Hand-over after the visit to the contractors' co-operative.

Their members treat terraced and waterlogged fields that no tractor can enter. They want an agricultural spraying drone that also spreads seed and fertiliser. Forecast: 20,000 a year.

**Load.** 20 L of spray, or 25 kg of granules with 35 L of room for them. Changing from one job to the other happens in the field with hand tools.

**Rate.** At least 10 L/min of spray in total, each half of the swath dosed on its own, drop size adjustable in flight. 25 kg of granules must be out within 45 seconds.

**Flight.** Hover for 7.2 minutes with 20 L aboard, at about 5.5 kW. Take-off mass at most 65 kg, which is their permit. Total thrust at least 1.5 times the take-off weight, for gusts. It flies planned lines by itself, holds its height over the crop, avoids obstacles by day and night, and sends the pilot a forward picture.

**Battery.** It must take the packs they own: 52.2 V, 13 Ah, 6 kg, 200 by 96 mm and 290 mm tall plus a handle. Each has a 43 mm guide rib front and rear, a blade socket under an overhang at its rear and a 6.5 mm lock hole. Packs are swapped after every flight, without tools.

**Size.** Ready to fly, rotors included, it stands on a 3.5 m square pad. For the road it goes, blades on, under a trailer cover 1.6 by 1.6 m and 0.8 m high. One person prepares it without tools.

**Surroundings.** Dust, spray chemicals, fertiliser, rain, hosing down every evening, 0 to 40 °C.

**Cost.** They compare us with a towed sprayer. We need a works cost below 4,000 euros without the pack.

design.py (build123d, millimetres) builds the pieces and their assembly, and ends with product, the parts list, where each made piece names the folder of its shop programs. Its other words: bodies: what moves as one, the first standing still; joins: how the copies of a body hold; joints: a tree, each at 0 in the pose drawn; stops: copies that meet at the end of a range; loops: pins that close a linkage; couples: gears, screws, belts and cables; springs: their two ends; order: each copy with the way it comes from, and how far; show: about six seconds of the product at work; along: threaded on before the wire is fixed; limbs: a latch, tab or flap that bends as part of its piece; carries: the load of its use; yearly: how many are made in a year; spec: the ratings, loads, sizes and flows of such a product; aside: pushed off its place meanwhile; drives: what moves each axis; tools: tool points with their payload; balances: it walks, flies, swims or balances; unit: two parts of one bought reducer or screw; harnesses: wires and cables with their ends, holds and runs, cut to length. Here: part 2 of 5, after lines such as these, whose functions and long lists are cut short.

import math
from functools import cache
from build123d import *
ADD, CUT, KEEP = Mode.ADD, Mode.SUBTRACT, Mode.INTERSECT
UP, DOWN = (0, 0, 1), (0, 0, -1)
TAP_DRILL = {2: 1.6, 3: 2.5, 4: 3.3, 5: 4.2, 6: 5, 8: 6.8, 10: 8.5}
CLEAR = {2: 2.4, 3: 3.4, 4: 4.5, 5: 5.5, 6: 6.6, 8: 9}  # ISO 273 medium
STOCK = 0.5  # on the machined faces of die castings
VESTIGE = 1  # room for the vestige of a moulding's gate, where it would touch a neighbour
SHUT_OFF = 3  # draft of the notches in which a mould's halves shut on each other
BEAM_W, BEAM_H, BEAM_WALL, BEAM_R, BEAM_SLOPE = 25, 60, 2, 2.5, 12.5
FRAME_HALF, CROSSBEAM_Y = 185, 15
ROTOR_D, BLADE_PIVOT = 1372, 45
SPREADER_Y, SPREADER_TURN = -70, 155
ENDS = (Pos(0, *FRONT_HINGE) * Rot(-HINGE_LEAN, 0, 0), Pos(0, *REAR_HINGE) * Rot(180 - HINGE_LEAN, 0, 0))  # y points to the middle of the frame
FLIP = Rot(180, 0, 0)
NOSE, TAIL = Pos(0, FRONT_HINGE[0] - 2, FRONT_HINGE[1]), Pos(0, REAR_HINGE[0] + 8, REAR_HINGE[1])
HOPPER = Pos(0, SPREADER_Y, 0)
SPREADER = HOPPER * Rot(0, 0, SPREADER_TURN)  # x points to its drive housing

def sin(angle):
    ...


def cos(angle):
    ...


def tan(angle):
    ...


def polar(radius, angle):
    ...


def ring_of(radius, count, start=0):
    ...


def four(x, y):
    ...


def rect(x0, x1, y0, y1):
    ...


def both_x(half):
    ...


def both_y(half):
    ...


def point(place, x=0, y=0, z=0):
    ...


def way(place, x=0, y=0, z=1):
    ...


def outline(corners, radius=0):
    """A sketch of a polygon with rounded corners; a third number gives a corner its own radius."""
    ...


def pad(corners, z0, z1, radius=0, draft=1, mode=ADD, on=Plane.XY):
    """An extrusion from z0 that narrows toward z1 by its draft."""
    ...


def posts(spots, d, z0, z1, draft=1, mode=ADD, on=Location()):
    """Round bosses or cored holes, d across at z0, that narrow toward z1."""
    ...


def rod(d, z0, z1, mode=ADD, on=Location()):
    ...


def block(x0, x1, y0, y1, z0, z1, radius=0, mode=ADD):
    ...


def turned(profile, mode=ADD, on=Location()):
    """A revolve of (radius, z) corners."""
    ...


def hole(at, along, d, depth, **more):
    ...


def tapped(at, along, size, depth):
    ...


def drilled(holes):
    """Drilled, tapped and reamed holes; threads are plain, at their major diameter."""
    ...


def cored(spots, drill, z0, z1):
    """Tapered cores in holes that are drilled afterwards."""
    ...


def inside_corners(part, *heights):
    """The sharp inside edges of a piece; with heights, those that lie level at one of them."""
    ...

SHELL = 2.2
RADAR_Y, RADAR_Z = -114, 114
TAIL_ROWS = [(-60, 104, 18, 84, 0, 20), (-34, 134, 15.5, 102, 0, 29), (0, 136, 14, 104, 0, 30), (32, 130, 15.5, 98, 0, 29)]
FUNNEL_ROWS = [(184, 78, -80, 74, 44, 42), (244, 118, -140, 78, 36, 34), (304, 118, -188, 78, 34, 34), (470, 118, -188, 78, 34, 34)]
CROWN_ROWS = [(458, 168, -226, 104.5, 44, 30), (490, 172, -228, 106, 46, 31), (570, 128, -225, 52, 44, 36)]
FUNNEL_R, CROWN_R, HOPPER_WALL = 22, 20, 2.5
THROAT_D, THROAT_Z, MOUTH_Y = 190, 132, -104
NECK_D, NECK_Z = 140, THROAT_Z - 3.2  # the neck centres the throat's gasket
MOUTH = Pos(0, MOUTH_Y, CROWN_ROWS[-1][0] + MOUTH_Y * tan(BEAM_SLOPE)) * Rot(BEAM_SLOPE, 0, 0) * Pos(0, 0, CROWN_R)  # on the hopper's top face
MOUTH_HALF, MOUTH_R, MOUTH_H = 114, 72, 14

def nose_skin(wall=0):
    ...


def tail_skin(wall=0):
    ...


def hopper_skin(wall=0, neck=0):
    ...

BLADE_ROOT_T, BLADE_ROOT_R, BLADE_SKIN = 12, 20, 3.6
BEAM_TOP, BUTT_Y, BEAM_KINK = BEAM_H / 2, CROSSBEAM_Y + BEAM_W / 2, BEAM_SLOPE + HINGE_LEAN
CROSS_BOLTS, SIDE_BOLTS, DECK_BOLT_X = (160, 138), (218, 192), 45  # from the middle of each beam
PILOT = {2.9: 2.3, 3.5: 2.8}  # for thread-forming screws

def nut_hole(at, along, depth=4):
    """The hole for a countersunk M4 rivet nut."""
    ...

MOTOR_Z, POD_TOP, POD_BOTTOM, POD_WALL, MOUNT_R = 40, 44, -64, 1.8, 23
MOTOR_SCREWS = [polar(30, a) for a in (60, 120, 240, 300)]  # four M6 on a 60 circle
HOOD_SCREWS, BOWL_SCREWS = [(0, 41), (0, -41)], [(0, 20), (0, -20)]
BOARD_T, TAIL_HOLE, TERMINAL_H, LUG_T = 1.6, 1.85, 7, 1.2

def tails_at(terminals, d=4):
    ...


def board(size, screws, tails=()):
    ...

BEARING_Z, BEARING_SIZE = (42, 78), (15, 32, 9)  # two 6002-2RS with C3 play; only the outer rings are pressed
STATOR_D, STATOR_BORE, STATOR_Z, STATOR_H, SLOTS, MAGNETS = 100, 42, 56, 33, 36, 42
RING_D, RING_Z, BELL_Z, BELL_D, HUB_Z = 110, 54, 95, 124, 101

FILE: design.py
BASE_TOP, BEARING_SEAT = 88, BEARING_SIZE[1] - 0.02  # N7
BASE_HOLES = [tapped((*s, MOTOR_Z), UP, 6, 13) for s in MOTOR_SCREWS]


@cache
def make_motor_base(as_cast=False):
    seat, land = BEARING_SEAT / 2, BEARING_SIZE[1] / 2 - 2
    with BuildPart() as part:
        pad(four(22, 33), MOTOR_Z, MOTOR_Z + 4, 7, 2)
        posts(MOTOR_SCREWS, 12, MOTOR_Z + 1, MOTOR_Z + 10.5, 2)
        for x, y in MOTOR_SCREWS:
            pad(rect(21, 27, -2.5, 2.5), MOTOR_Z + 1, MOTOR_Z + 10, 0, 2, on=Plane((0, 0, 0), (x, y, 0), UP))
        cored(MOTOR_SCREWS, TAP_DRILL[6], MOTOR_Z, MOTOR_Z + 9)
        turned([(0, MOTOR_Z), (23.3, MOTOR_Z), (23, STATOR_Z), (STATOR_BORE / 2 + 0.9, STATOR_Z), (STATOR_BORE / 2 + 0.3, BASE_TOP), (0, BASE_TOP)])
        waist = BEARING_Z[0] + BEARING_SIZE[2] - STOCK
        turned([(0, MOTOR_Z), (seat - 0.3, MOTOR_Z), (seat - 0.8, waist), (land - 0.5, waist), (land + 0.4, BEARING_Z[1] + STOCK), (seat - 0.8, BEARING_Z[1] + STOCK), (seat - 0.3, BASE_TOP), (0, BASE_TOP)], CUT)
        if not as_cast:
            turned([(STATOR_BORE / 2, STATOR_Z), (25, STATOR_Z), (25, BASE_TOP), (STATOR_BORE / 2 - 0.5, BASE_TOP), (STATOR_BORE / 2, BASE_TOP - 0.5)], CUT)
            for mouth, floor, s in ((MOTOR_Z, waist + STOCK, 1), (BASE_TOP, BEARING_Z[1], -1)):
                turned([(0, mouth), (seat + 0.5, mouth), (seat, mouth + s * 0.5), (seat, floor), (0, floor)], CUT)
            drilled(BASE_HOLES)
    return part.part


@cache
def make_stator():
    with BuildPart() as part:
        with BuildSketch(Plane.XY.offset(STATOR_Z)):
            Circle(STATOR_D / 2)
            with PolarLocations(STATOR_D / 2 - 7, SLOTS, 180 / SLOTS):
                Rectangle(16, 1.2, mode=CUT)
            with PolarLocations(28, 8):
                Circle(4, mode=CUT)
            Circle(STATOR_BORE / 2 + 0.02, mode=CUT)
        extrude(amount=STATOR_H)
        with Locations((0, 0, STATOR_Z + STATOR_H / 2)), PolarLocations(42, SLOTS):  # coils
            Box(11, 4.8, STATOR_H + 8)
    return part.part


@cache
def make_magnet_ring():
    with BuildPart() as part:
        rod(RING_D, RING_Z, BELL_Z)
        rod(RING_D - 4, RING_Z, BELL_Z, CUT)
        with Locations((0, 0, STATOR_Z + STATOR_H / 2)), PolarLocations(STATOR_D / 2 + 2, MAGNETS):
            Box(3, 6, STATOR_H)
    return part.part


HUB_SCREWS, SHAFT_D, SHAFT_HEAD_D, SHAFT_HEAD_H, SPIGOT_D, SPIGOT_Z = four(14, 14), 15, 24, 4, RING_D - 4.04, 91
BELL_HUB_Z, BELL_BORE = BEARING_Z[1] + BEARING_SIZE[2], SHAFT_D - 0.04
BELL_HOLES = [tapped((*s, HUB_Z), DOWN, 5, 13) for s in HUB_SCREWS]


@cache
def make_motor_bell(as_cast=False):
    with BuildPart() as part:
        turned([(6.6, BELL_HUB_Z - STOCK), (10, BELL_HUB_Z - STOCK), (11.5, 96.5, 1.5), (49, 96.5, 1.2), (50, SPIGOT_Z), (SPIGOT_D / 2 + 0.3, SPIGOT_Z), (SPIGOT_D / 2 + 0.6, BELL_Z), (BELL_D / 2 + STOCK, BELL_Z),
                (BELL_D / 2 + 0.3, 98, 1), (50, 100), (30, 100), (28.5, HUB_Z + STOCK), (7.2, HUB_Z + STOCK)])
        posts(HUB_SCREWS, 10.5, 97, 90.5, 3)
        cored(HUB_SCREWS, TAP_DRILL[5], HUB_Z + STOCK, 92)
        for k in range(8):  # cooling windows between the spokes
            pad(both_y([(32, 8.5), (46, 13)]), HUB_Z, 96, 3, 5, CUT, Rot(0, 0, 45 * k))
        if not as_cast:
            turned([(SPIGOT_D / 2 - 0.5, SPIGOT_Z), (56, SPIGOT_Z), (56, BELL_Z), (SPIGOT_D / 2, BELL_Z), (SPIGOT_D / 2, SPIGOT_Z + 0.5)], CUT)
            rod(BELL_D, BELL_HUB_Z, HUB_Z, KEEP)
            rod(BELL_BORE, BELL_HUB_Z, HUB_Z, CUT)
            drilled(BELL_HOLES)
    return part.part


SHAFT_STEP, SHAFT_END, SHAFT_FIT = BEARING_Z[0] + 0.5, 24, SHAFT_D - 0.01  # g5: it slides through the inner rings, which its nut clamps
COLLAR_Z = BEARING_Z[0] - 3


@cache
def make_motor_shaft():
    with BuildPart() as part:
        turned([(0, HUB_Z + SHAFT_HEAD_H), (SHAFT_HEAD_D / 2, HUB_Z + SHAFT_HEAD_H, 0.8), (SHAFT_HEAD_D / 2, HUB_Z), (SHAFT_FIT / 2, HUB_Z), (SHAFT_FIT / 2, SHAFT_STEP), (4.5, SHAFT_STEP - 3),
                (4.5, SHAFT_STEP - 4.5), (5, SHAFT_STEP - 4.5), (5, SHAFT_END), (0, SHAFT_END)])
    return part.part


HUB_SEAT, WASHER_T, DISC_SPRING_H, CLAMP_T, FORGING_STOCK = HUB_Z + 14, 0.8, 0.8, 4, 1
HUB_PLATE, BOLT_THREAD = HUB_Z + 10, 13  # for ISO 7379 shoulder screws 10 x 20
BLADE_Z = HUB_SEAT + WASHER_T + BLADE_ROOT_T / 2
SHIM_Z = BLADE_ROOT_T / 2 + WASHER_T
CLAMP_Z = BLADE_Z + SHIM_Z + WASHER_T + 2 * DISC_SPRING_H  # two springs in series take a stack that is 0.5 thinner or thicker
BLADE_STOP, HUB_PILOT = BLADE_PIVOT - BLADE_ROOT_R - 0.1, SHAFT_HEAD_D + 0.2  # a folded blade lies against the tower
PIVOTS = [(BLADE_PIVOT, 0), (-BLADE_PIVOT, 0)]
CLAMP_PLAN = both_x([(22, -26, 20), (BLADE_PIVOT + 18, -16, 17), (BLADE_PIVOT + 18, 16, 17), (22, 26, 20)])
HUB_HOLES = [*(hole((*s, CLAMP_Z), DOWN, CLEAR[5], CLAMP_Z - HUB_Z + 1) for s in HUB_SCREWS), *(tapped((*s, HUB_SEAT), DOWN, 8, BOLT_THREAD + 4) for s in PIVOTS)]


@cache
def make_rotor_hub(as_forged=False):
    with BuildPart() as part:
        pad(CLAMP_PLAN, HUB_Z - FORGING_STOCK, HUB_PLATE, 0, 3)
        posts(PIVOTS, 32, HUB_PLATE, HUB_SEAT + FORGING_STOCK, 5)
        pad(four(BLADE_PIVOT, 13), HUB_PLATE, HUB_SEAT + FORGING_STOCK, 0, 5)
        pad(four(BLADE_STOP + 2.3, 21.7), HUB_PLATE, CLAMP_Z + FORGING_STOCK, 4, 3)
        pad(both_x(both_y([(7.5, 17), (7.5, 7.5), (21, 7.5)])), CLAMP_Z + FORGING_STOCK, HUB_Z + 8, 3, 5, CUT)
        for turn in (0, 180):
            pad(both_y([(23, 17), (35, 14)]), HUB_Z - FORGING_STOCK, HUB_PLATE - 4, 3, 5, CUT, Rot(0, 0, turn))
        if not as_forged:
            pad(both_x([(70, HUB_Z), (70, HUB_SEAT), (BLADE_STOP, HUB_SEAT), (BLADE_STOP, CLAMP_Z)]), -30, 30, 0, 0, KEEP, Plane.XZ)
            rod(HUB_PILOT, HUB_Z, HUB_Z + SHAFT_HEAD_H + 0.5, CUT)
            drilled(HUB_HOLES)
    return part.part


@cache
def make_clamp_plate():
    with BuildPart() as part:
        pad(CLAMP_PLAN, 0, CLAMP_T, 0, 0)
        posts(HUB_SCREWS, CLEAR[5], 0, CLAMP_T, 0, CUT)
        posts(PIVOTS, 10.2, 0, CLAMP_T, 0, CUT)
    return part.part


# ---------------------------------------------------------------- lance and atomiser
BOOT_T, BOOT_END, LANCE_TOP, LANCE_D, HOOD_Z, SEAM_Z, ATOMISER_FLOOR, ATOMISER_WALL = 4, -112, -76, 22, -160, -205, -267, 2
ATOMISER_PLAN = both_y([(23, 29, 21), (-36, 12, 12)])
ATOMISER_ROOM = both_y([(21, 26.3, 19), (-34, 10.5, 10)])
VALVE_X, ATOMISER_SCREWS, DISC_Z, DISC_D, DISC_RIB = -24, [(0, 11.5), (0, -11.5)], -287, 72, 4
FEED_T, FEED_BORE, JETS = 8, 8.6, ring_of(6.9, 8, 22.5)
LANCE_SCREWS, LANCE_EAR = [(0, 26), (0, -26)], 3
ATOMISER_DRAINS, DRAIN_D = [(-14.5, 9.5), (-14.5, -9.5)], 4  # let out the water that runs down the lance from the pod


@cache
def make_lance_boot():
    with BuildPart() as part:
        pad(four(17, 26), POD_BOTTOM, POD_BOTTOM - BOOT_T, 14)
        posts([(0, 0)], 30, POD_BOTTOM - 1, BOOT_END, 1.5)
        rod(17, LANCE_TOP, POD_BOTTOM, CUT)
        posts([(0, 0)], LANCE_D + 0.06, HOOD_Z, LANCE_TOP, 0.6, CUT)
        posts(BOWL_SCREWS, 6, POD_BOTTOM, POD_BOTTOM - BOOT_T, 0, CUT)  # for the sleeves that set the squeeze
    return part.part


@cache
def make_lance():
    with BuildPart() as part:
        loft([Plane.XY.offset(SEAM_Z) * outline(ATOMISER_PLAN), Plane.XY.offset(HOOD_Z) * outline(both_y([(12, 12.2), (-12, 12)]), 11.5)])
        posts([(0, 0)], LANCE_D, HOOD_Z, LANCE_TOP, 0.6)
        pad(four(1.2, 26), SEAM_Z, SEAM_Z + 9)
        posts(LANCE_SCREWS, 7, SEAM_Z, SEAM_Z + 9)
        posts(LANCE_SCREWS, PILOT[2.9] + 0.1, SEAM_Z, SEAM_Z + 9, 0.6, CUT)
        loft([Plane.XY.offset(SEAM_Z) * outline(ATOMISER_ROOM), Plane.XY.offset(HOOD_Z - 2) * outline(both_y([(10.3, 10.7), (-10.8, 10)]), 9.5)], mode=CUT)
        posts([(0, 0)], LANCE_D - 4, HOOD_Z - 2, LANCE_TOP, 0.6, CUT)
    return part.part


@cache
def make_atomiser_housing():
    with BuildPart() as part:
        pad(ATOMISER_PLAN, SEAM_Z, ATOMISER_FLOOR)
        fillet(part.faces().sort_by(Axis.Z)[0].edges(), 2.5)
        pad(four(6, 30), SEAM_Z, SEAM_Z - LANCE_EAR, 4)
        posts(LANCE_SCREWS, 3.2, SEAM_Z, SEAM_Z - LANCE_EAR, 0, CUT)
        pad(ATOMISER_ROOM, SEAM_Z, ATOMISER_FLOOR + ATOMISER_WALL, mode=CUT)
        fillet(inside_corners(part, ATOMISER_FLOOR + ATOMISER_WALL), ATOMISER_WALL / 2)
        for spots, d in (([(0, 0)], FEED_BORE), (ATOMISER_SCREWS, CLEAR[3]), ([(VALVE_X, 0)], 8.2), (ATOMISER_DRAINS, DRAIN_D)):
            posts(spots, d, ATOMISER_FLOOR, ATOMISER_FLOOR + ATOMISER_WALL, 0, CUT)
    return part.part


@cache
def make_distributor():
    """Welded under the housing: it holds the valve's nut, and leads the liquid to a ring of jets round the disc's hub."""
    valve, floor = Pos(VALVE_X, 0), 1.5 - FEED_T
    with BuildPart() as part:
        pad(ring_of(9.4, 6, 30), 0, -5.7, 2, on=valve)
        posts([(VALVE_X, 0)], 12, 0, -FEED_T)
        pad(rect(VALVE_X, 0, -4.6, 4.6), 0, -FEED_T)
        posts([(0, 0)], 20, 0, -FEED_T)
        posts(ATOMISER_SCREWS, 6.8, 0, -FEED_T)
        pad(ring_of(7.7, 6, 30), 0, -4.2, 0.4, 0.6, CUT, valve)
        posts([(VALVE_X, 0)], 9, 0, floor, 1, CUT)
        pad(rect(VALVE_X, 0, -3, 3), 0, floor, 0, 1, CUT)
        posts([(0, 0)], 16.8, 0, floor, 1, CUT)  # gallery
        posts([(0, 0)], 11.2, floor, 0)
        for spots, d in (([(0, 0)], FEED_BORE), (ATOMISER_SCREWS, CLEAR[3]), (JETS, 1.8)):
            posts(spots, d + 0.1, 0, -FEED_T, 0.6, CUT)
    return part.part


def flatted(d, flat, z0, z1, draft=0, mode=CUT, flats=1):
    """A round with one or two flats, which carry torque."""
    with BuildSketch(Plane.XY.offset(z0), mode=Mode.PRIVATE) as section:
        Circle(d / 2)
        with PolarLocations(flat + d / 2, flats):
            Rectangle(d, d, mode=CUT)
    extrude(section.sketch, z1 - z0, taper=draft, mode=mode)


@cache
def make_atomiser_disc():
    with BuildPart() as part:
        pad([polar(DISC_D / 2 - drop, 15 * k + a) for k in range(24) for drop, a in ((0, -3), (0, 3), (1.5, 7.5))], 0, 2, 0, 0)  # the notched rim splits the film
        posts([(0, 0)], 10, 2, 10)
        for k in range(12):
            pad(rect(13, 33.5, -0.7, 0.7), 2, 2 + DISC_RIB, on=Rot(0, 0, 30 * k))
            pad(rect(27, 28.45, -0.6, 0.6), 2 + DISC_RIB, 2.8 + DISC_RIB, on=Rot(0, 0, 30 * k))  # centres the ring
        flatted(5.3, 2.15, 0, 10, 0.6)
    return part.part


@cache
def make_atomiser_ring():
    with BuildPart() as part:
        turned([(28.5, 0), (DISC_D / 2, 0), (DISC_D / 2 - 0.1, 1.5), (30.2, 1.5, 0.6), (30, 3.5), (28.7, 3.5)])
    return part.part


# ---------------------------------------------------------------- nose and tail
DECK_Z, DECK_T, BOARD_Z = -36, 2.5, -27.5
DECK_TOP = DECK_Z + DECK_T
NOSE_WELLS = {1: [(122, -84), (-122, -84), (73, -124), (-73, -124)], -1: [(150, -76), (-150, -76), (76, -66), (-76, -66)]}  # screw wells of the cover and the tray
TAIL_WELLS = {1: [(82, 96), (-82, 96)], -1: [(82, 78), (-82, 78), (0, 56)]}
WELL_SEAT = {1: DECK_Z + 8, -1: DECK_Z}
DAMPER_Z, DAMPER_H = -29.5, 8
FLIGHT_AT, FLIGHT_SIZE, FLIGHT_SCREWS = (0, -93, DAMPER_Z + DAMPER_H), (124, 52), four(57.5, 21.5)
HUB_AT, HUB_SIZE, HUB_BOARD_SCREWS = (0, -35, BOARD_Z), (124, 56), [(38, 23.5), (-28, 23.5), (20, -23.5), (-20, -23.5)]
POWER_AT, POWER_SIZE, POWER_SCREWS = (0, 54, BOARD_Z), (132, 100), [(50, -16), (-50, -16), (61.5, 45.5), (-61.5, 45.5)]
POWER_POSTS, HUB_POSTS = [(-44, 18), (-44, 33)], [(4, 3), (4, 19)]  # the trunk's screw terminals, plus and minus
LAMP_X, LAMP_Z, LAMP_FACE, LAMP_SCREWS = 158, -19, -135, [(-8, -102), (8, -102)]
STEREO_Z, STEREO_SCREWS, RADIO_Z, RADIO_SCREWS = 14, [(48, -130), (-48, -130)], DECK_Z + 8, [(92, -70), (92, -116)]
CAMERA_AT, SERVO_SCREWS = (0, -146, -10), [(24, -126), (35, -126)]
NOSE_CLAMP, TAIL_CLAMP, CLAMP_REACH = (134, -22), (130, 17), 14  # where the arm cables are held
CONNECTOR_SCREWS, KEEL_X, KEEL_DEPTH = [(30, -2), (-30, -2)], (50.5, 39.5), 11  # keels of the nose and the tail
NOSE_PLAN = both_x([(56, 26), (56, -8), (70, -14), (145, -26), (172, -70), (172, -110), (138, -110), (132, -124), (82, -124), (80, -136), (18, -136), (18, -126)])
TAIL_PLAN = both_x([(56, -37), (56, 6), (138, 8), (138, 72), (102, 104)])


def deck_bolts(frame, rear):
    beam, down = frame.inverse() * ENDS[rear], 2 * rear - 1
    return [tapped(point(beam, s * DECK_BOLT_X, CROSSBEAM_Y, down * BEAM_TOP), way(beam, 0, 0, down), 5, 13) for s in (1, -1)]


def shifted(spots, at):
    return [(at[0] + x, at[1] + y) for x, y in spots]


# spots, height of the boss, thread
NOSE_BOSSES = [(shifted(HUB_BOARD_SCREWS, HUB_AT), BOARD_Z, 3), (NOSE_WELLS[1] + NOSE_WELLS[-1], WELL_SEAT[1], 4), (STEREO_SCREWS, STEREO_Z, 3),
               ([(s * LAMP_X + x, y) for s in (1, -1) for x, y in LAMP_SCREWS] + SERVO_SCREWS + RADIO_SCREWS, RADIO_Z, 3), (shifted(FLIGHT_SCREWS, FLIGHT_AT), DAMPER_Z, 3),
               ([(s * NOSE_CLAMP[0], NOSE_CLAMP[1] - CLAMP_REACH) for s in (1, -1)], -9, 4)]
TAIL_BOSSES = [(shifted(POWER_SCREWS, POWER_AT), BOARD_Z, 3), (TAIL_WELLS[1] + TAIL_WELLS[-1], WELL_SEAT[1], 4), (CONNECTOR_SCREWS, BOARD_Z + BOARD_T, 4),
               ([(s * TAIL_CLAMP[0], TAIL_CLAMP[1] + CLAMP_REACH) for s in (1, -1)], -9, 4)]


def deck_holes(rear):
    return [tapped((*s, z), DOWN, size, 12) for spots, z, size in (NOSE_BOSSES, TAIL_BOSSES)[rear] for s in spots] + deck_bolts((NOSE, TAIL)[rear], rear)


def deck(rear, as_cast=False):
    """The plate that carries the electronics, bolted under a crossbeam."""
    beam, down = (NOSE, TAIL)[rear].inverse() * ENDS[rear], 2 * rear - 1
    y = point(beam, 0, CROSSBEAM_Y, down * BEAM_TOP)[1]
    with BuildPart() as part:
        for s in (1, -1):
            pad(rect(s * DECK_BOLT_X - 2.5, s * DECK_BOLT_X + 2.5, y - 10, y + 10), DECK_Z, DECK_Z + 12, 2, 2)
            posts([(s * DECK_BOLT_X, y)], 10.5, DECK_Z, DECK_Z + 12, 2)
            posts([(s * DECK_BOLT_X, y)], 10.5, DECK_Z, DECK_Z - 4, 2)
        pad(rect(-80, 80, -10, 40), down * BEAM_TOP, 0, 0, 0, CUT, beam)
        pad(TAIL_PLAN if rear else NOSE_PLAN, DECK_Z, DECK_TOP, 3, 2)
        for spots, z, size in (NOSE_BOSSES, TAIL_BOSSES)[rear]:
            posts(spots, size + 4 + (z - DECK_Z) / 25, DECK_Z + 1, z)
        for s in (1, -1):
            pad(rect(s * KEEL_X[rear] - 1.9, s * KEEL_X[rear] + 1.9, y - down * 10, down * 100), DECK_Z, DECK_Z - KEEL_DEPTH, 1, 2)
            windows = [rect(s * 58, s * 112, 18, 52)] if rear else [rect(s * 72, s * 120, -56, -30), rect(s * 6, s * 38, -116, -70)]
            for window in windows:
                pad(window, DECK_TOP, DECK_Z, 5, 5, CUT)
        cored([point(beam, s * DECK_BOLT_X, CROSSBEAM_Y, down * (BEAM_TOP + 8))[:2] for s in (1, -1)], TAP_DRILL[5], DECK_Z - 4, DECK_Z + 2.5 + 2.5 * rear)
        if not as_cast:
            drilled(deck_holes(rear))
    return part.part


@cache
def make_nose_deck():
    return deck(0)


@cache
def make_tail_deck():
    return deck(1)


def shell(part, skin, wells, side):
    """One half of a skin, with screw wells that reach to the deck."""
    seat = WELL_SEAT[side]
    with BuildPart(mode=Mode.PRIVATE) as room:
        add(skin(SHELL))
        posts(wells[side], 13, seat, side * 100, -1, CUT)
    add(skin())
    add(room.part, mode=CUT)
    block(-300, 300, -300, 300, 0, -side * 300, mode=CUT)
    if side > 0:
        posts(wells[side], 13, seat, 0, -1)
    fillet(inside_corners(part), SHELL / 2)
    posts(wells[side], 9.4, seat + side * SHELL, side * 100, -1, CUT)
    fillet(inside_corners(part, seat + side * SHELL), 0.8)
    posts(wells[side], CLEAR[4], seat, seat + side * SHELL, 0, CUT)


def notch(plan, depth, mode):
    pad(plan, 0, depth, 0, SHUT_OFF, mode)


def keel_notches(rear, side, mode):
    for x in (KEEL_X[rear], -KEEL_X[rear]) * (side < 0):
        notch(rect(x - 5, x + 5, -10, 10), DECK_Z - KEEL_DEPTH - 0.5, mode)


def nose_notches(side, mode=CUT):
    notch(rect(-185, 185, -34.5, 10), 18 if side > 0 else -25, mode)  # cables to the arms and the tail
    notch(rect(-8, 8, -13, 10) if side > 0 else rect(-59, 59, -13, 10), 46 if side > 0 else DECK_Z - 0.3, mode)
    keel_notches(0, side, mode)
    for s in (1, -1):
        notch(rect(s * LAMP_X - 18.5, s * LAMP_X + 18.5, -145, -120.5), LAMP_Z + side * 37.3, mode)
    notch(rect(-70, 70, -175, -147) if side > 0 else rect(-20, 20, -175, -139), 36.3 if side > 0 else -32, mode)  # stereo unit, camera


RADAR_SCREWS = shifted([(14, 0), (-14, 0)], (0, RADAR_Y))
RADOME_D, RADOME_H = 63, 90


@cache
def make_nose_cover():
    with BuildPart() as part:
        shell(part, nose_skin, NOSE_WELLS, 1)
        nose_notches(1)
        turned([(27.4, RADAR_Z), (RADOME_D / 2 - 2.1, RADAR_Z), (RADOME_D / 2 - 2.3, RADAR_Z + 5), (27.6, RADAR_Z + 5)], on=Pos(0, RADAR_Y, 0))  # spigot for the radome
        fillet(inside_corners(part, RADAR_Z), 0.8)
        posts(RADAR_SCREWS, CLEAR[3], RADAR_Z - 3, RADAR_Z, 0, CUT)
        posts([(0, RADAR_Y)], 14, RADAR_Z - 3, RADAR_Z, 0, CUT)
    return part.part


@cache
def make_nose_tray():
    with BuildPart() as part:
        shell(part, nose_skin, NOSE_WELLS, -1)
        nose_notches(-1)
        for x in range(-30, 31, 10):  # drains and vents
            block(x - 1.5, x + 1.5, -70, -36, -95, -88, 1.4, CUT)
    return part.part


@cache
def make_radome():
    r = RADOME_D / 2
    with BuildPart() as part:
        turned([(r, 0), (r - 3.5, RADOME_H, 7), (0, RADOME_H), (0, RADOME_H - 2), (r - 5.4, RADOME_H - 2, 5), (r - 2, 0, 0.8)])
    return part.part


TAIL_TOP, TAIL_BOTTOM = TAIL_ROWS[-1][0] + 14, TAIL_ROWS[0][0] - 14
CONNECTOR_Y, AERIAL_SPOTS, METER_Y, METER_PORT = 17, [(108, 60), (-108, 60)], 34, 62
METER_SCREWS, LOWER_RADAR_Y = [(30, METER_Y), (-30, METER_Y)], 76
LOWER_RADAR_SCREWS = [(30, LOWER_RADAR_Y), (-30, LOWER_RADAR_Y)]
TAIL_DRAIN_X, TAIL_DRAIN_Y = 98, (24, 58)  # drains at both sides of the floor, clear of meter and radar


def tail_notches(side, mode=CUT):
    notch(rect(-160, 160, -10, 33), 22 if side > 0 else -25, mode)
    notch(rect(-44.5, 44.5, -10, 32.5) if side > 0 else rect(-59, 59, -10, 13), TAIL_TOP + 3 if side > 0 else DECK_Z - 0.3, mode)
    keel_notches(1, side, mode)


@cache
def make_tail_cover():
    with BuildPart() as part:
        shell(part, tail_skin, TAIL_WELLS, 1)
        tail_notches(1)
        posts(AERIAL_SPOTS, 12.4, TAIL_TOP - 3, TAIL_TOP, 0, CUT)
    return part.part


@cache
def make_tail_tray():
    with BuildPart() as part:
        shell(part, tail_skin, TAIL_WELLS, -1)
        tail_notches(-1)
        posts(METER_SCREWS + LOWER_RADAR_SCREWS, CLEAR[3], TAIL_BOTTOM, TAIL_BOTTOM + 3, 0, CUT)
        posts([(METER_PORT, METER_Y), (-METER_PORT, METER_Y), (12, METER_Y), (-14, LOWER_RADAR_Y)], 13, TAIL_BOTTOM, TAIL_BOTTOM + 3, 0, CUT)
        for x in (TAIL_DRAIN_X, -TAIL_DRAIN_X):
            block(x - 1.5, x + 1.5, *TAIL_DRAIN_Y, TAIL_BOTTOM, TAIL_BOTTOM + 3, 1.4, CUT)
    return part.part


# ---------------------------------------------------------------- hopper
def facet(lower, upper, radius, share, rise=0):
    """A place on the middle of a front facet of the hopper, between two rows: z out of it, y up along it."""
    a, b = (Vector(0, row[2], row[0] + rise * row[2]) for row in (lower, upper))
    out = Vector(1, 0, 0).cross(b - a).normalized()
    return Plane(a + (b - a) * share + out * radius, (1, 0, 0), out).location


DUMP = facet(*FUNNEL_ROWS[:2], FUNNEL_R, 0.54)
CATCH = facet(*CROWN_ROWS[1:], CROWN_R, 0.62, tan(BEAM_SLOPE))
DUMP_D, DUMP_SCREWS, DUMP_FLANGE, GASKET_T = 46, ring_of(32, 4, 45), 77, 1.5
DUMP_FOAM, DUMP_GAP, DUMP_BOSS = 3, 2, 7.8  # the cap's bosses stand on the rivet nuts and set the squeeze of its gasket
TRAY = Plane((-FUNNEL_ROWS[-1][1] - FUNNEL_R, -46, 282), (0, -1, 0), (-1, 0, 0)).location  # on the right wall
TRAY_SCREWS, TANK_BOARD_SIZE, TANK_BOARD_SCREWS = [(62, 0), (-62, 0)], (104, 44), [(47.5, 17.5), (-47.5, 17.5), (0, -1)]
TRAY_HALF, TRAY_RIM, TRAY_BOSSES = (55, 25), 13, [(0, 29.5), (0, -29.5)]
OUTLET = Plane((0, FUNNEL_ROWS[0][3], FUNNEL_ROWS[0][0]), (-1, 0, 0), (0, 15, -1)).location * Pos(0, 22, FUNNEL_R)  # on the rear wall
LEVEL = OUTLET * Pos(30, 28, 0)
THROAT_SCREWS = [SPREADER * Rot(0, 0, a) * Pos(THROAT_D / 2, 0, 142) * Rot(0, 90, 0) for a in (60, 150, 210, 300)]
THROAT, CAP_SCREWS = Pos(0, 0, THROAT_Z) * FLIP, ring_of(84, 8, 22.5)
LID_HINGE, LID_BLOCK_SCREWS, CATCH_SCREWS = (131, 7), [(9, 143), (-9, 143)], [(0, 10), (0, -6)]


def into(place, d, depth=6):
    return hole(point(place), way(place, *DOWN), d, depth)


NUT_SEATS = [*(place * Pos(*spot) for place, spots in ((DUMP, DUMP_SCREWS), (CATCH, CATCH_SCREWS), (MOUTH, LID_BLOCK_SCREWS), (TRAY, TRAY_SCREWS), (THROAT, CAP_SCREWS)) for spot in spots),
             *(HOPPER.inverse() * screw for screw in THROAT_SCREWS)]
HOPPER_HOLES = [into(OUTLET, 20.5), into(LEVEL, 12.5), *(nut_hole(point(seat), way(seat, *DOWN), 6) for seat in NUT_SEATS)]
MOUTH_LIP = 10


@cache
def make_hopper():
    with BuildPart() as part:
        add(hopper_skin())
        add(hopper_skin(HOPPER_WALL), mode=CUT)
        pad(four(MOUTH_HALF - MOUTH_LIP, MOUTH_HALF - MOUTH_LIP), 5, MOUTH_H + 1, MOUTH_R - MOUTH_LIP, 0, CUT, MOUTH)
        rod(DUMP_D, -6, 1, CUT, DUMP)
        drilled(HOPPER_HOLES)
    return part.part


LID_RIM, LID_HALF, LID_WALL = 3, MOUTH_HALF + 6, 2.5
LID_FOAM, LID_SQUEEZE = 10, 4  # the lid's thick gasket follows the lid and the mouth as they bow
LID_TOP = MOUTH_H + LID_FOAM - LID_SQUEEZE + LID_WALL
LID_RIB_AT, LID_RIB_T, LID_RIB_REACH = 24.3, 1.8, MOUTH_HALF - MOUTH_LIP - 2.5  # crossed ribs, in line with the hinge's ears, spread the pull of latch and hinge over the gasket
CROWN_TOP, LOOP_AT, LOOP_RAMP = LID_TOP + 10, (-143, LID_RIM + 10), 18  # the latch's loop bears square to its pull
LEAD_IN = 15  # the tongue's ramp takes the loop while the lid still lies on its free gasket
LID_HOLES = [hole((s * 27, *LID_HINGE), (-s, 0, 0), 4.2, 6) for s in (1, -1)]
LID_BLOCK_HOLES = [hole((s * 22, *LID_HINGE), (-s, 0, 0), 3.9, 6) for s in (1, -1)]

@cache
def make_lid(as_moulded=False):
    y, z = LOOP_AT[0], LOOP_AT[1] - 1.52 / cos(LOOP_RAMP)
    ear_end, ear_top = LID_HINGE[0] + 4, LID_HINGE[1] + 4
    with BuildPart() as ribs:  # they tie the latch's tongue and the hinge's ears to the crown
        pad(rect(-16, 16, y - LEAD_IN, 2 - LID_HALF), LID_RIM, LID_RIM + 3.5, 3)  # tongue for the latch
        for x in (-12, 0, 12):
            pad(rect(x - 1.2, x + 1.2, y - LEAD_IN + 1, 0), LID_RIM + 1, CROWN_TOP, 0, 0.6)
        for x in (LID_RIB_AT, -LID_RIB_AT):
            pad(rect(x - 2, x + 2, 0, ear_end), LID_RIM, CROWN_TOP, 0.8)
        pad([(y - LEAD_IN - 1, z - 7), (y - 2, z + 2 * tan(LOOP_RAMP), 2), (y + 4, z - 4 * tan(LOOP_RAMP)), (-LID_HALF, CROWN_TOP - 1, 6), (LID_HALF, CROWN_TOP - 1, 6), (ear_end, ear_top), (ear_end, 0), (y - LEAD_IN - 1, 0)],
            -30, 30, 0, 0, KEEP, Plane.YZ)  # the ramp draws the lid down on its seal
    with BuildPart() as room:
        pad(four(LID_HALF - LID_WALL, LID_HALF - LID_WALL), LID_RIM, LID_TOP - LID_WALL, MOUTH_R + 3.5, 3)
        pad(four(99, 99), LID_TOP - LID_WALL, CROWN_TOP - LID_WALL, 61, 50)
        for k in range(4):
            pad(shifted(four(LID_RIB_T / 2, LID_RIB_REACH), (LID_RIB_AT, 0)), CROWN_TOP - LID_WALL, LID_RIM, 0, 0.6, CUT, Rot(0, 0, 90 * k))
    with BuildPart() as part:
        pad(four(LID_HALF, LID_HALF), LID_RIM, LID_TOP, MOUTH_R + 6, 3)
        fillet(part.faces().sort_by(Axis.Z)[-1].edges(), 3.5)
        add(ribs.part)
        pad(four(100, 100), LID_TOP, CROWN_TOP, 62, 50)  # crown
        add(room.part, mode=CUT)
        posts([(0, 0), *ring_of(5, 4)], 3, CROWN_TOP - LID_WALL, CROWN_TOP, 0, CUT)  # for the breather
        if not as_moulded:
            drilled(LID_HOLES)
    return part.part


@cache
def make_lid_block(as_moulded=False):
    with BuildPart() as part:
        pad(rect(-23, 23, LID_HINGE[0] + 7, 150), 0, 3, 2)
        for s in (1, -1):
            pad(rect(s * 18, s * 22, LID_HINGE[0] - 5, 148), 0, 14, 0.8)
        posts(LID_BLOCK_SCREWS, CLEAR[4], 0, 3, 0, CUT)
        if not as_moulded:
            drilled(LID_BLOCK_HOLES)
    return part.part


LID_GASKET = [[(x, y, MOUTH_R - inset) for x, y in four(MOUTH_HALF - inset, MOUTH_HALF - inset)] for inset in (-3.2, MOUTH_LIP)]


@cache
def make_lid_gasket():  # closed-cell EPDM
    with BuildPart() as part:
        pad(LID_GASKET[0], 0, LID_FOAM, 0, 0)
        pad(LID_GASKET[1], 0, LID_FOAM, 0, 0, CUT)
    return part.part


@cache
def make_breather():  # lets air in as the pumps draw
    with BuildPart() as part:
        turned([(0, 2.5), (1.2, 2.5), (2.2, 0), (1.54, 0), (1.54, -LID_WALL), (8, -LID_WALL), (8, -LID_WALL - 0.4), (2, -LID_WALL - 2), (0, -LID_WALL - 2)])
    return part.part


@cache
def make_dump_gasket():  # closed-cell EPDM
    with BuildPart() as part:
        rod(DUMP_FLANGE + 2, 0, DUMP_FOAM)
        rod(DUMP_D, 0, DUMP_FOAM, CUT)
        posts(DUMP_SCREWS, DUMP_BOSS + 0.2, 0, DUMP_FOAM, 0, CUT)
    return part.part


@cache
def make_dump_cap():
    with BuildPart() as part:
        turned([(23, 0), (DUMP_FLANGE / 2 + 3, 0), (DUMP_FLANGE / 2 + 2.8, 7, 1), (DUMP_FLANGE / 2 + 0.5, 7), (DUMP_FLANGE / 2 + 0.3, 3, 1), (25.5, 3, 1), (23, 14, 4), (0, 16), (0, 13.5), (21, 11.7, 2)])
        for k in range(4):
            pad(rect(24, 40, -1, 1), 2, 6.5, on=Rot(0, 0, 90 * k))
        posts(DUMP_SCREWS, DUMP_BOSS, 0, -DUMP_GAP)
        posts(DUMP_SCREWS, CLEAR[4] + 0.1, 3, -DUMP_GAP, 0.6, CUT)
    return part.part


CAP_FACE = THROAT_Z - 3.6  # its bosses set the squeeze of its gasket
CAP_Z, CAP_R, DOME_TOP, FOAM_T = CAP_FACE - 3.2, THROAT_D / 2 - 3, 163, 5


@cache
def make_throat_cap():
    """Shuts the throat from below for spraying, against its moulded outer face."""
    with BuildPart() as part:
        turned([(0, DOME_TOP), (28, DOME_TOP, 7), (35, CAP_FACE, 2), (CAP_R - 0.2, CAP_FACE, 2), (CAP_R, CAP_Z - 5), (CAP_R - 2.4, CAP_Z - 5), (CAP_R - 2.6, CAP_Z, 0.8), (32.5, CAP_Z, 4),
                (25.5, DOME_TOP - 3, 4), (0, DOME_TOP - 3)])
        posts(CAP_SCREWS, 7.8, CAP_FACE, THROAT_Z)
        posts(CAP_SCREWS, CLEAR[4] + 0.1, THROAT_Z, CAP_Z, 0.6, CUT)
    return part.part


@cache
def make_throat_gasket():  # closed-cell EPDM
    return make_ring(NECK_D + 2, NECK_D + 20, FOAM_T)


@cache
def make_board_tray():
    x, y = TRAY_HALF
    with BuildPart() as part:
        pad(four(x, y), 0, TRAY_RIM, 5)
        pad(four(x + 14, 7), 0, 3, 5)
        pad(four(1, y + 4), 0, TRAY_RIM)
        posts(TRAY_BOSSES, 6.5, 0, TRAY_RIM)
        pad(four(x - 2, y - 2), TRAY_RIM, 2, 3, 1, CUT)
        posts(TANK_BOARD_SCREWS, 6, 1, 8.5)
        fillet(inside_corners(part, 2), 1)
        posts(TANK_BOARD_SCREWS + TRAY_BOSSES, PILOT[2.9], TRAY_RIM, 1.5, 0, CUT)
        posts(TRAY_SCREWS, CLEAR[4], 0, 3, 0, CUT)
    return part.part


def lead_notches(mode=CUT):
    for plan in (rect(-60, -48, -19, 19), rect(48, 60, -19, -9)):
        pad(plan, TRAY_RIM, TRAY_RIM + 10, 0, 2, mode)


@cache
def make_board_cover():
    x, y = TRAY_HALF
    with BuildPart() as part:
        pad(four(x, y), TRAY_RIM, 42, 5)
        fillet(part.faces().sort_by(Axis.Z)[-1].edges(), 3)
        pad(four(5, y + 9.5), TRAY_RIM, TRAY_RIM + 2, 4.5)
        pad(four(x - 2, y - 2), TRAY_RIM, 40, 3, 1, CUT)
        fillet(inside_corners(part, 40), 1)
        lead_notches()
        posts(TRAY_BOSSES, 3.2, TRAY_RIM, TRAY_RIM + 2, 0, CUT)
    return part.part


# ---------------------------------------------------------------- potted boards
LANDS = {"JWPF 2": four(4.6, 4.1), "JWPF 3": four(4.8, 5.1), "JWPF 4": four(4.8, 6.1), "JWPF 6": four(7, 5.5), "JWPF 8": four(6.8, 6.5), "XT90": rect(-11, 11, -14.7, 40),
         "terminal": four(6.1, 6.1), "battery": rect(-40.1, 40.1, -20, 11.1), "can 6": four(4.8, 3.6), "can 10": four(6.8, 5.6), "vent": four(1.6, 1.6)}
# what stands out of the resin: kind, x, y, turn
# Sockets that carry different voltages differ in their number of ways; ways that are left over have blanking plugs
POWER_PARTS = {"J1": ("battery", 0, CONNECTOR_Y - POWER_AT[1], 0), "J2": ("XT90", 35, -1, 270), "J3": ("XT90", -35, -1, 90), "J4": ("terminal", *POWER_POSTS[0], 0), "J17": ("terminal", *POWER_POSTS[1], 0),
               "J5": ("JWPF 3", 60, -28, 0), "J6": ("JWPF 3", -60, -28, 0), "J7": ("JWPF 8", -27, 31, 0), "J8": ("JWPF 6", -27, 18, 0), "J9": ("JWPF 4", 48, 44, 90), "J10": ("JWPF 4", -30, 44, 90),
               "J11": ("JWPF 4", 12, 44, 90), "J12": ("JWPF 4", -14, 44, 90), "J13": ("JWPF 3", 60, -43, 0), "J14": ("JWPF 3", -60, -43, 0), "J15": ("JWPF 3", 48, -38, 0), "J16": ("JWPF 3", -48, -38, 0),
               "C91": ("can 10", -7, -12, 90), "C92": ("can 10", 7, -12, 90)}
HUB_PARTS = {"J1": ("terminal", *HUB_POSTS[0], 0), "J14": ("terminal", *HUB_POSTS[1], 0), "J2": ("XT90", 47, 6, 270), "J3": ("XT90", -47, 4, 90), "J4": ("JWPF 6", -23, -9, 0),
             "J5": ("JWPF 3", 56, -11.5, 90), "J6": ("JWPF 3", -56, -13, 90), "J7": ("JWPF 8", -7.5, -20.5, 0), "J13": ("JWPF 6", 7.5, -21.5, 0), "J8": ("JWPF 2", 56, -23, 0), "J9": ("JWPF 2", -56, -23, 0),
             "J10": ("JWPF 3", 56, 22.8, 90), "J11": ("JWPF 3", -56, 22.8, 90), "J12": ("JWPF 3", 20, 22, 90), "C91": ("can 6", 26, 10, 0)}
FLIGHT_PARTS = {"J1": ("JWPF 8", -7.5, 18, 0), "J7": ("JWPF 6", 7.5, 17, 0), "J2": ("JWPF 4", -26, 18, 90), "J3": ("JWPF 4", -24, -16, 90), "J4": ("JWPF 2", -8, -19, 90), "J5": ("JWPF 3", 30, -16, 90),
                "J6": ("JWPF 4", 52, 0, 0), "U5": ("vent", 14, -18, 0)}  # the barometer breathes through a PTFE patch
TANK_PARTS = {"J1": ("JWPF 6", -32, 15, 0), "J2": ("JWPF 3", -44, 3, 0), "J3": ("JWPF 3", -44, -10, 0), "J4": ("JWPF 8", 32, -14, 0), "J5": ("JWPF 4", -31, -16, 90), "C91": ("can 6", -17, 15, 0)}
RESIN_SKIN, RESIN_LOW, RESIN_HIGH, RESIN_WELL = 0.7, -1.4, BOARD_T + 4.5, 8.8


def potting(size, screws, parts, bosses=()):
    """Soft resin cast round a board, up to its sealed sockets."""
    (w, h), low, high = (v / 2 for v in size), RESIN_LOW - RESIN_SKIN, RESIN_HIGH + RESIN_SKIN
    lands = [(LANDS[kind], Pos(x, y) * Rot(0, 0, turn)) for kind, x, y, turn in parts.values()]
    with BuildPart() as room:
        block(-w, w, -h, h, RESIN_LOW, RESIN_HIGH, 2)
        for land, place in lands:
            pad([tuple(v + math.copysign(RESIN_SKIN, v) for v in corner) for corner in land], BOARD_T, high, 0, 0, CUT, place)
        posts(screws, RESIN_WELL + 2 * RESIN_SKIN, BOARD_T, high, 0, CUT)
        posts([*screws, *bosses], RESIN_WELL + 2 * RESIN_SKIN, low, 0, 0, CUT)
    with BuildPart() as part:
        pad(four(w + RESIN_SKIN, h + RESIN_SKIN), low, high, 2 + RESIN_SKIN, 0)
        add(room.part, mode=CUT)
        for land, place in lands:
            pad(land, BOARD_T, high, 0, 0, CUT, place)
        posts(screws, RESIN_WELL, BOARD_T, high, 0, CUT)
        posts([*screws, *bosses], RESIN_WELL, low, 0, 0, CUT)
    return part.part


@cache
def make_power_potting():
    return potting(POWER_SIZE, POWER_SCREWS, POWER_PARTS, shifted(TAIL_WELLS[-1][2:], (0, -POWER_AT[1])))


@cache
def make_distribution_potting():
    return potting(HUB_SIZE, HUB_BOARD_SCREWS, HUB_PARTS)


@cache
def make_flight_potting():
    return potting(FLIGHT_SIZE, FLIGHT_SCREWS, FLIGHT_PARTS)


@cache
def make_tank_potting():
    return potting(TANK_BOARD_SIZE, TANK_BOARD_SCREWS, TANK_PARTS)


@cache
def make_tank_board():
    return board(TANK_BOARD_SIZE, TANK_BOARD_SCREWS)


@cache
def make_flight_board():
    return board(FLIGHT_SIZE, FLIGHT_SCREWS)


@cache
def make_distribution_board():
    return board(HUB_SIZE, HUB_BOARD_SCREWS, tails_at(HUB_POSTS, 5))


@cache
def make_power_board():
    return board(POWER_SIZE, POWER_SCREWS, tails_at(POWER_POSTS, 5) + shifted([(x, y) for x in BLADE_XS for y in BLADE_TAILS], POWER_PARTS["J1"][1:]))


# ---------------------------------------------------------------- spreader
FLOOR_Z, FLOOR_T, COLLAR_TOP, SHROUD_Z, COVER_TOP = 106, 3, 156, 78, 178
FLOOR_TOP = FLOOR_Z + FLOOR_T
BOX = (105, 170, -52, 66)
BELT_COVER_GATE = (BOX[1] - 2.2, 20)
DUST_BORE, DUST_WALL = 18.4, 1.9  # round the disc's hub, with room for the shaft to lean under the belt's pull
GATE_R, GATE_T, GATE_Z, PORT_R, PORT_ANGLE = 88, 1.5, 104.2, (44, 76), 19  # seven ports, 44.6 cm2
BELT_ANGLE, BELT_CENTRES, PULLEY_D, PULLEY_Z = 15, 138, 22.2, 81  # HTD 3M, 24 teeth, 348 long
BELT_TAKE_UP, TUNNEL_HALF, PARTITION_X, BELT_COVER_TOP = 1.5, 17.5, 84, SHROUD_Z + 2  # the motor slides in slots to tension the belt, which runs shut off from the granules
SERVO_ANGLE, SERVO_R, CRANK, CRANK_SWING = -8, 128, 24, 62
GATE_SWING = math.degrees(math.atan2(CRANK * sin(CRANK_SWING), SERVO_R - CRANK * cos(CRANK_SWING)))
PORTS = [BELT_ANGLE + 45 * k for k in range(1, 8)]
DRIVE_AT, SERVO_AT, DRIVE_FACE = polar(BELT_CENTRES, BELT_ANGLE), polar(SERVO_R, SERVO_ANGLE), [(0, 17.5), (0, -17.5)]
DRIVE_SCREWS, SERVO_EARS, SERVO_SEAT = shifted(DRIVE_FACE, DRIVE_AT), shifted([(x, y) for x in (-14.65, 34.85) for y in (5, -5)], SERVO_AT), FLOOR_TOP + 5
SHROUD_SCREWS, COVER_SCREWS = [polar(106, a) for a in (50, 135, 225, 310)], [(136, BOX[2] - 6), (136, BOX[3] + 6)]
BELT_COVER_SCREWS, REDUCER_SCREWS = [polar(19.5, BELT_ANGLE + 180), (BOX[1] - 5.5, BOX[2] + 14), (BOX[1] - 5.5, BOX[3] - 14)], ring_of(22, 3, BELT_ANGLE)
SPREADER_BEARING_Z, SPREADER_BOSS_TOP, STIRRER_Z, STIRRER_HUB, STIRRER_RATIO = 100, 117, 115, (146.5, 154.5), 16
SPREADER_DISC_Z, VANE_TOP, DISC_NUT_Z, SKIRT_DROP = 39, 55, 54, 17  # the vanes throw 6 below the skirt's lip
DISC_SEAT, DISC_BEARING_H = 21.94, 7  # two 608 bearings, clamped against the shoulder between them
SKIRT_AT, SKIRT_T = polar(22, 90 - SPREADER_TURN), 3
GLAND = Pos(151.5, BOX[3], FLOOR_TOP) * Rot(-89, 0, 0) * Pos(0, -40, 0)


COLLAR_HOLES = [into(SPREADER.inverse() * screw * Pos(0, 0, 3.6), CLEAR[4], 5) for screw in THROAT_SCREWS]


def port(angle):
    return [polar(r, angle + s * PORT_ANGLE / 2) for r, s in ((PORT_R[0], 1), (PORT_R[0], -1), (PORT_R[1] + 0.5, -1), (PORT_R[1] + 0.5, 1))]


@cache
def make_spreader_deck(as_moulded=False):
    with BuildPart() as part:
        posts([(0, 0)], 224, FLOOR_Z, FLOOR_TOP)
        pad(rect(80, BOX[1], *BOX[2:]), FLOOR_Z, FLOOR_TOP, 8)
        pad(rect(130, 142, BOX[2] - 12, BOX[3] + 12), FLOOR_Z, FLOOR_TOP, 5.5)
        turned([(THROAT_D / 2 - 0.05, FLOOR_TOP), (THROAT_D / 2 + 3.8, FLOOR_TOP), (THROAT_D / 2 + 3.3, COLLAR_TOP), (THROAT_D / 2 + 1.3, COLLAR_TOP), (THROAT_D / 2 + 0.45, COLLAR_TOP - 2)])
        posts([(0, 0)], 29, FLOOR_Z, SPREADER_BOSS_TOP)
        posts(REDUCER_SCREWS, 6.8, FLOOR_TOP, SPREADER_BOSS_TOP)
        fillet(inside_corners(part, FLOOR_TOP), FLOOR_T / 2)
        for a in range(40, 321, 20):
            pad(rect(THROAT_D / 2 + 2, THROAT_D / 2 + 7, -1.2, 1.2), FLOOR_TOP, 132, on=Rot(0, 0, a))
        posts([(0, 0)], 29, FLOOR_Z, SPREADER_BEARING_Z)
        posts(SERVO_EARS, 7, FLOOR_TOP, SERVO_SEAT)
        posts(COVER_SCREWS, 7.5, FLOOR_Z, FLOOR_Z - 7)
        for mouth, inward in ((SPREADER_BEARING_Z, 1), (SPREADER_BOSS_TOP, -1)):
            posts([(0, 0)], DISC_SEAT - 0.5 * as_moulded, mouth, mouth + inward * DISC_BEARING_H, 1 * as_moulded, CUT)
        rod(19, SPREADER_BEARING_Z, SPREADER_BOSS_TOP, CUT)
        for spot, d in ((DRIVE_AT, 25.4), *((screw, CLEAR[4]) for screw in DRIVE_SCREWS)):
            pad(four(d / 2 + BELT_TAKE_UP, d / 2), FLOOR_Z, FLOOR_TOP, d / 2 - 0.1, 0, CUT, Pos(*spot) * Rot(0, 0, BELT_ANGLE))
        block(SERVO_AT[0] - 10.5, SERVO_AT[0] + 30.7, SERVO_AT[1] - 10.4, SERVO_AT[1] + 10.4, FLOOR_Z, FLOOR_TOP, 0.5, CUT)
        for angle in PORTS:
            pad(port(angle), FLOOR_Z, FLOOR_TOP, 2, 0, CUT)
        posts(REDUCER_SCREWS, PILOT[2.9] + 0.1, SPREADER_BOSS_TOP, FLOOR_Z + 2, 0.6, CUT)
        posts(SHROUD_SCREWS, 3.8, FLOOR_Z, FLOOR_TOP, 0, CUT)
        posts(SERVO_EARS + COVER_SCREWS, PILOT[3.5], FLOOR_Z - 7, SERVO_SEAT, 0, CUT)
        if not as_moulded:
            drilled(COLLAR_HOLES)
    return part.part


def tunnel(half):
    return both_y([(-half, half, half - 0.5), (100, half)])


@cache
def make_spreader_shroud():
    roof, along_belt = FLOOR_Z - 4, Rot(0, 0, BELT_ANGLE)
    with BuildPart() as chute:
        posts([(0, 0)], 235, SHROUD_Z, roof, 16)
        pad(rect(PARTITION_X, 130, BOX[2] - 0.5, BOX[3] + 0.5), roof, BELT_COVER_TOP, 8, 1, CUT)
        pad(tunnel(TUNNEL_HALF), roof, BELT_COVER_TOP, 0, 1, CUT, along_belt)
        posts(BELT_COVER_SCREWS[:1], 7.5, roof, BELT_COVER_TOP, 1, CUT)
    with BuildPart() as part:
        posts([(0, 0)], 240, SHROUD_Z, FLOOR_Z, 16)
        pad(rect(80, BOX[1] + 0.5, BOX[2] - 0.5, BOX[3] + 0.5), SHROUD_Z, FLOOR_Z, 8)
        add(chute.part, mode=CUT)
        fillet(inside_corners(part, roof), 1.2)
        rod(2 * GATE_R + 1, GATE_Z - 0.1, FLOOR_Z, CUT)  # the gate turns on this ledge
        block(70, 95, -42, 20, GATE_Z - 0.1, FLOOR_Z, mode=CUT)  # for its fork
        rod(2 * GATE_R - 14, roof, FLOOR_Z, CUT)
        posts(SHROUD_SCREWS, 8, roof, SHROUD_Z)
        for x, y in SHROUD_SCREWS:
            pad(rect(108.5, 112.5, -1.2, 1.2), roof, SHROUD_Z, on=Plane((0, 0, 0), (x, y, 0), UP))
        pad(tunnel(TUNNEL_HALF), roof, roof + 1.2, on=along_belt)
        pad(rect(PARTITION_X + 2.5, BOX[1] - 2, BOX[2] + 2, BOX[3] - 2), SHROUD_Z, FLOOR_Z, 6, 1, CUT)
        pad(shifted(four(2, 5), (BELT_COVER_GATE[0] + VESTIGE - 2, BELT_COVER_GATE[1])), SHROUD_Z, BELT_COVER_TOP + 1, 1, 1, CUT)  # pocket opposite the belt cover's gate
        pad(tunnel(TUNNEL_HALF - 2.5), SHROUD_Z, roof - 1, 0, 1, CUT, along_belt)
        fillet(inside_corners(part, roof - 1), 1.2)
        rod(GATE_BORE, roof - 2.5, FLOOR_Z, CUT)
        posts(BELT_COVER_SCREWS[1:], 8, roof, BELT_COVER_TOP)
        posts(BELT_COVER_SCREWS, PILOT[2.9] + 0.1, BELT_COVER_TOP, roof - 1.5, 0.6, CUT)
        posts(SHROUD_SCREWS, PILOT[3.5], FLOOR_Z, FLOOR_Z - 12, 0.6, CUT)
        posts(SHROUD_SCREWS, PILOT[3.5], SHROUD_Z, SHROUD_Z + 12, 0.6, CUT)
    return part.part


@cache
def make_belt_cover():
    with BuildPart() as part:
        pad(rect(PARTITION_X, BELT_COVER_GATE[0], BOX[2] + 2.2, BOX[3] - 2.2), BELT_COVER_TOP, SHROUD_Z, 6)
        pad(tunnel(TUNNEL_HALF), BELT_COVER_TOP, SHROUD_Z, on=Rot(0, 0, BELT_ANGLE))
        posts(BELT_COVER_SCREWS[:1], 8, BELT_COVER_TOP, SHROUD_Z)
        posts([(0, 0)], DUST_BORE + 2 * DUST_WALL, SHROUD_Z, SHROUD_Z - 6)  # a long, narrow gap round the disc's hub keeps dust out
        fillet(inside_corners(part, SHROUD_Z), 1)
        posts([(0, 0)], DUST_BORE, SHROUD_Z - 6, BELT_COVER_TOP, 1, CUT)
        posts(BELT_COVER_SCREWS, 3.2, SHROUD_Z, BELT_COVER_TOP, 0, CUT)
    return part.part


@cache
def make_spreader_skirt():
    centre, lip = Pos(*SKIRT_AT, SHROUD_Z), -SKIRT_DROP
    with BuildPart() as part:
        turned([(0, 0), (138, 0), (166, lip + 4), (168, lip), (165, lip), (164, lip + 2), (137, -SKIRT_T), (0, -SKIRT_T)], on=centre)
        rib = extrude(Plane.XZ * outline([(139, -1.5), (164, lip + 4), (164, lip + 7.5), (143, -0.5)]), 1.2, both=True, mode=Mode.PRIVATE)
        add([centre * Rot(0, 0, 10 * k + 5) * rib for k in range(36)])
        rod(166, SHROUD_Z - 5, SHROUD_Z, CUT)
        posts(SHROUD_SCREWS, 3.8, SHROUD_Z - 5, SHROUD_Z, 0, CUT)
    return part.part


COVER_HOLES = [hole(point(GLAND), way(GLAND, *DOWN), 12.2, 3)]


@cache
def make_drive_cover(as_moulded=False):
    with BuildPart() as part:
        pad(rect(*BOX), FLOOR_TOP, COVER_TOP, 8)
        fillet(part.faces().sort_by(Axis.Z)[-1].edges(), 4)
        pad(rect(130, 142, BOX[2] - 12, BOX[3] + 12), FLOOR_TOP, FLOOR_TOP + 3, 5.5)
        pad(rect(BOX[0] + SHELL, BOX[1] - SHELL, BOX[2] + SHELL, BOX[3] - SHELL), FLOOR_TOP, COVER_TOP - SHELL, 6, 1, CUT)
        fillet(part.faces().filter_by(Plane.XY).sort_by(Axis.Z)[-2].edges(), 2)
        posts(COVER_SCREWS, 3.8, FLOOR_TOP, FLOOR_TOP + 3, 0, CUT)
        if not as_moulded:
            drilled(COVER_HOLES)
    return part.part


FORK_ANGLE, FORK_TIP, FORK_SLOT, GATE_BORE = SERVO_ANGLE - GATE_SWING, 121, 4.2, 29.4


@cache
def make_gate():
    with BuildPart() as part:
        rod(2 * GATE_R, 0, GATE_T)
        pad(both_y([(80, 8), (FORK_TIP, 6, 1), (FORK_TIP, FORK_SLOT / 2, 0.8), (99, FORK_SLOT / 2, 2)]), 0, GATE_T, 0, 0, on=Rot(0, 0, FORK_ANGLE))
        rod(GATE_BORE, 0, GATE_T, CUT)
        for angle in PORTS:
            pad(port(angle - 2 * GATE_SWING), 0, GATE_T, 2, 0, CUT)
    return part.part


CRANK_Z = 99.5


def spline(d):
    """The 25-tooth spline of a standard servo."""
    return [polar(d / 2 - 0.3 * (k % 2), 7.2 * k) for k in range(50)]


@cache
def make_gate_crank():
    with BuildPart() as part:
        pad(both_y([(-6, 6, 5), (CRANK + 4, 4, 3.5)]), CRANK_Z, CRANK_Z + 4)
        posts([(CRANK, 0)], 4, CRANK_Z + 4, GATE_Z + GATE_T)
        pad(spline(6), CRANK_Z + 1.6, CRANK_Z + 4, 0, 0, CUT)
        rod(CLEAR[3], CRANK_Z, CRANK_Z + 2, CUT)
    return part.part


STIRRER_T, SHAFT_FLAT = 4, 3.2
STIRRER_FLAT = 3  # the reducer's output is a double-D shaft, 8 by 6
STIRRER_PLAN = [(-72, -2, 2), (-14, -10, 10), (66, -8, 2), (72, 2, 2), (14, 10, 10), (-66, 8, 2)]


@cache
def make_stirrer():
    """Two arms that sweep the ports at 69 rpm, on a bell that keeps the granules off the reducer."""
    seat, top = STIRRER_HUB
    with BuildPart() as part:
        turned([(0, STIRRER_Z), (30, STIRRER_Z), (29.6, STIRRER_Z + 10), (22, seat + 2.7, 4), (7.7, seat + 2.7, 1), (7.5, top), (0, top)])
        pad(STIRRER_PLAN, STIRRER_Z, STIRRER_Z + STIRRER_T)
        turned([(0, STIRRER_Z), (27.3, STIRRER_Z), (27, STIRRER_Z + 9.5), (20, seat, 1.5), (0, seat)], CUT)
        flatted(8.25, STIRRER_FLAT + 0.15, seat, top, 0.6, flats=2)
    return part.part


SPINDLE_ENDS, SPINDLE_FIT, SPINDLE_COLLAR, SPINDLE_HEAD = (43, 129), 7.98, 11.5, SPREADER_BOSS_TOP + 2
SPINDLE_FLATS = ((SPINDLE_ENDS[0], SPREADER_BEARING_Z - 6), (SPINDLE_HEAD + 1, SPINDLE_ENDS[1]))


@cache
def make_spreader_shaft():
    r, (low, high) = SPINDLE_FIT / 2, SPINDLE_ENDS
    with BuildPart() as part:
        turned([(0, low), (r - 0.8, low), (r, low + 0.8), (r, SPREADER_BOSS_TOP), (SPINDLE_COLLAR / 2, SPREADER_BOSS_TOP), (SPINDLE_COLLAR / 2, SPINDLE_HEAD), (r, SPINDLE_HEAD),
                (r, high - 0.8), (r - 0.8, high), (0, high)])
        for z0, z1 in SPINDLE_FLATS:
            block(SHAFT_FLAT, 6, -6, 6, z0, z1, mode=CUT)
    return part.part


@cache
def make_spreader_disc():
    face = SPREADER_DISC_Z + 3
    with BuildPart() as part:
        turned([(0, SPREADER_DISC_Z), (100, SPREADER_DISC_Z), (99.9, face), (33, face, 3), (14, DISC_NUT_Z + 3, 3), (8.5, DISC_NUT_Z + 3, 1), (8, PULLEY_Z), (0, PULLEY_Z)], on=Rot(0, 0, 30))
        for k in range(6):
            pad(rect(14, 98, -1.3, 1.3), face, VANE_TOP, 1, on=Rot(0, 0, 60 * k))
        fillet(inside_corners(part), 1.5)
        turned([(0, DISC_NUT_Z), (13, DISC_NUT_Z, 1), (32, SPREADER_DISC_Z), (0, SPREADER_DISC_Z)], CUT)  # the nut lies sheltered in the cone
        flatted(8.7, SHAFT_FLAT + 0.35, DISC_NUT_Z, PULLEY_Z, 0.6)
    return part.part


# ---------------------------------------------------------------- pumps
TEE_REACH, TEE_HALF, TEE_SEAL_Z = 30, 14, -4
PUMPS = [HOPPER * OUTLET * Plane((-s * TEE_HALF, 0, TEE_REACH), (0, 0, 1), (-s, 0, 0)).location for s in (1, -1)]  # z along the shaft, x along the outlet
PUMP_FACE, PUMP_FLANGE, PUMP_SCREWS, PUMP_MOTOR_Z, PUMP_PORT = 16, 25, both_y([(-19.5, 19.5)]), 50, (36, 10.5, 8.5)  # the outlet leaves along the swirl
PUMP_TIES, PUMP_BOSS_Z = both_y([(19.5, 19.5)]), 6  # two standoffs tie the pumps together across the tee
TIE_LENGTH, THRUST_Z, MAGNET_Z = 2 * (TEE_HALF + PUMP_BOSS_Z), 9.7, 17.5
CASING_HOLES = [hole(PUMP_PORT, (-1, 0, 0), TAP_DRILL[8], 29, tap=8, tap_depth=26)]


def outlet_core(mode=CUT, reach=1):
    turned([(0, 12), (2.9, 12), (3.2, PUMP_PORT[0]), (3.2, PUMP_PORT[0] + reach), (0, PUMP_PORT[0] + reach)], mode, Pos(0, *PUMP_PORT[1:]) * Rot(0, 90, 0))
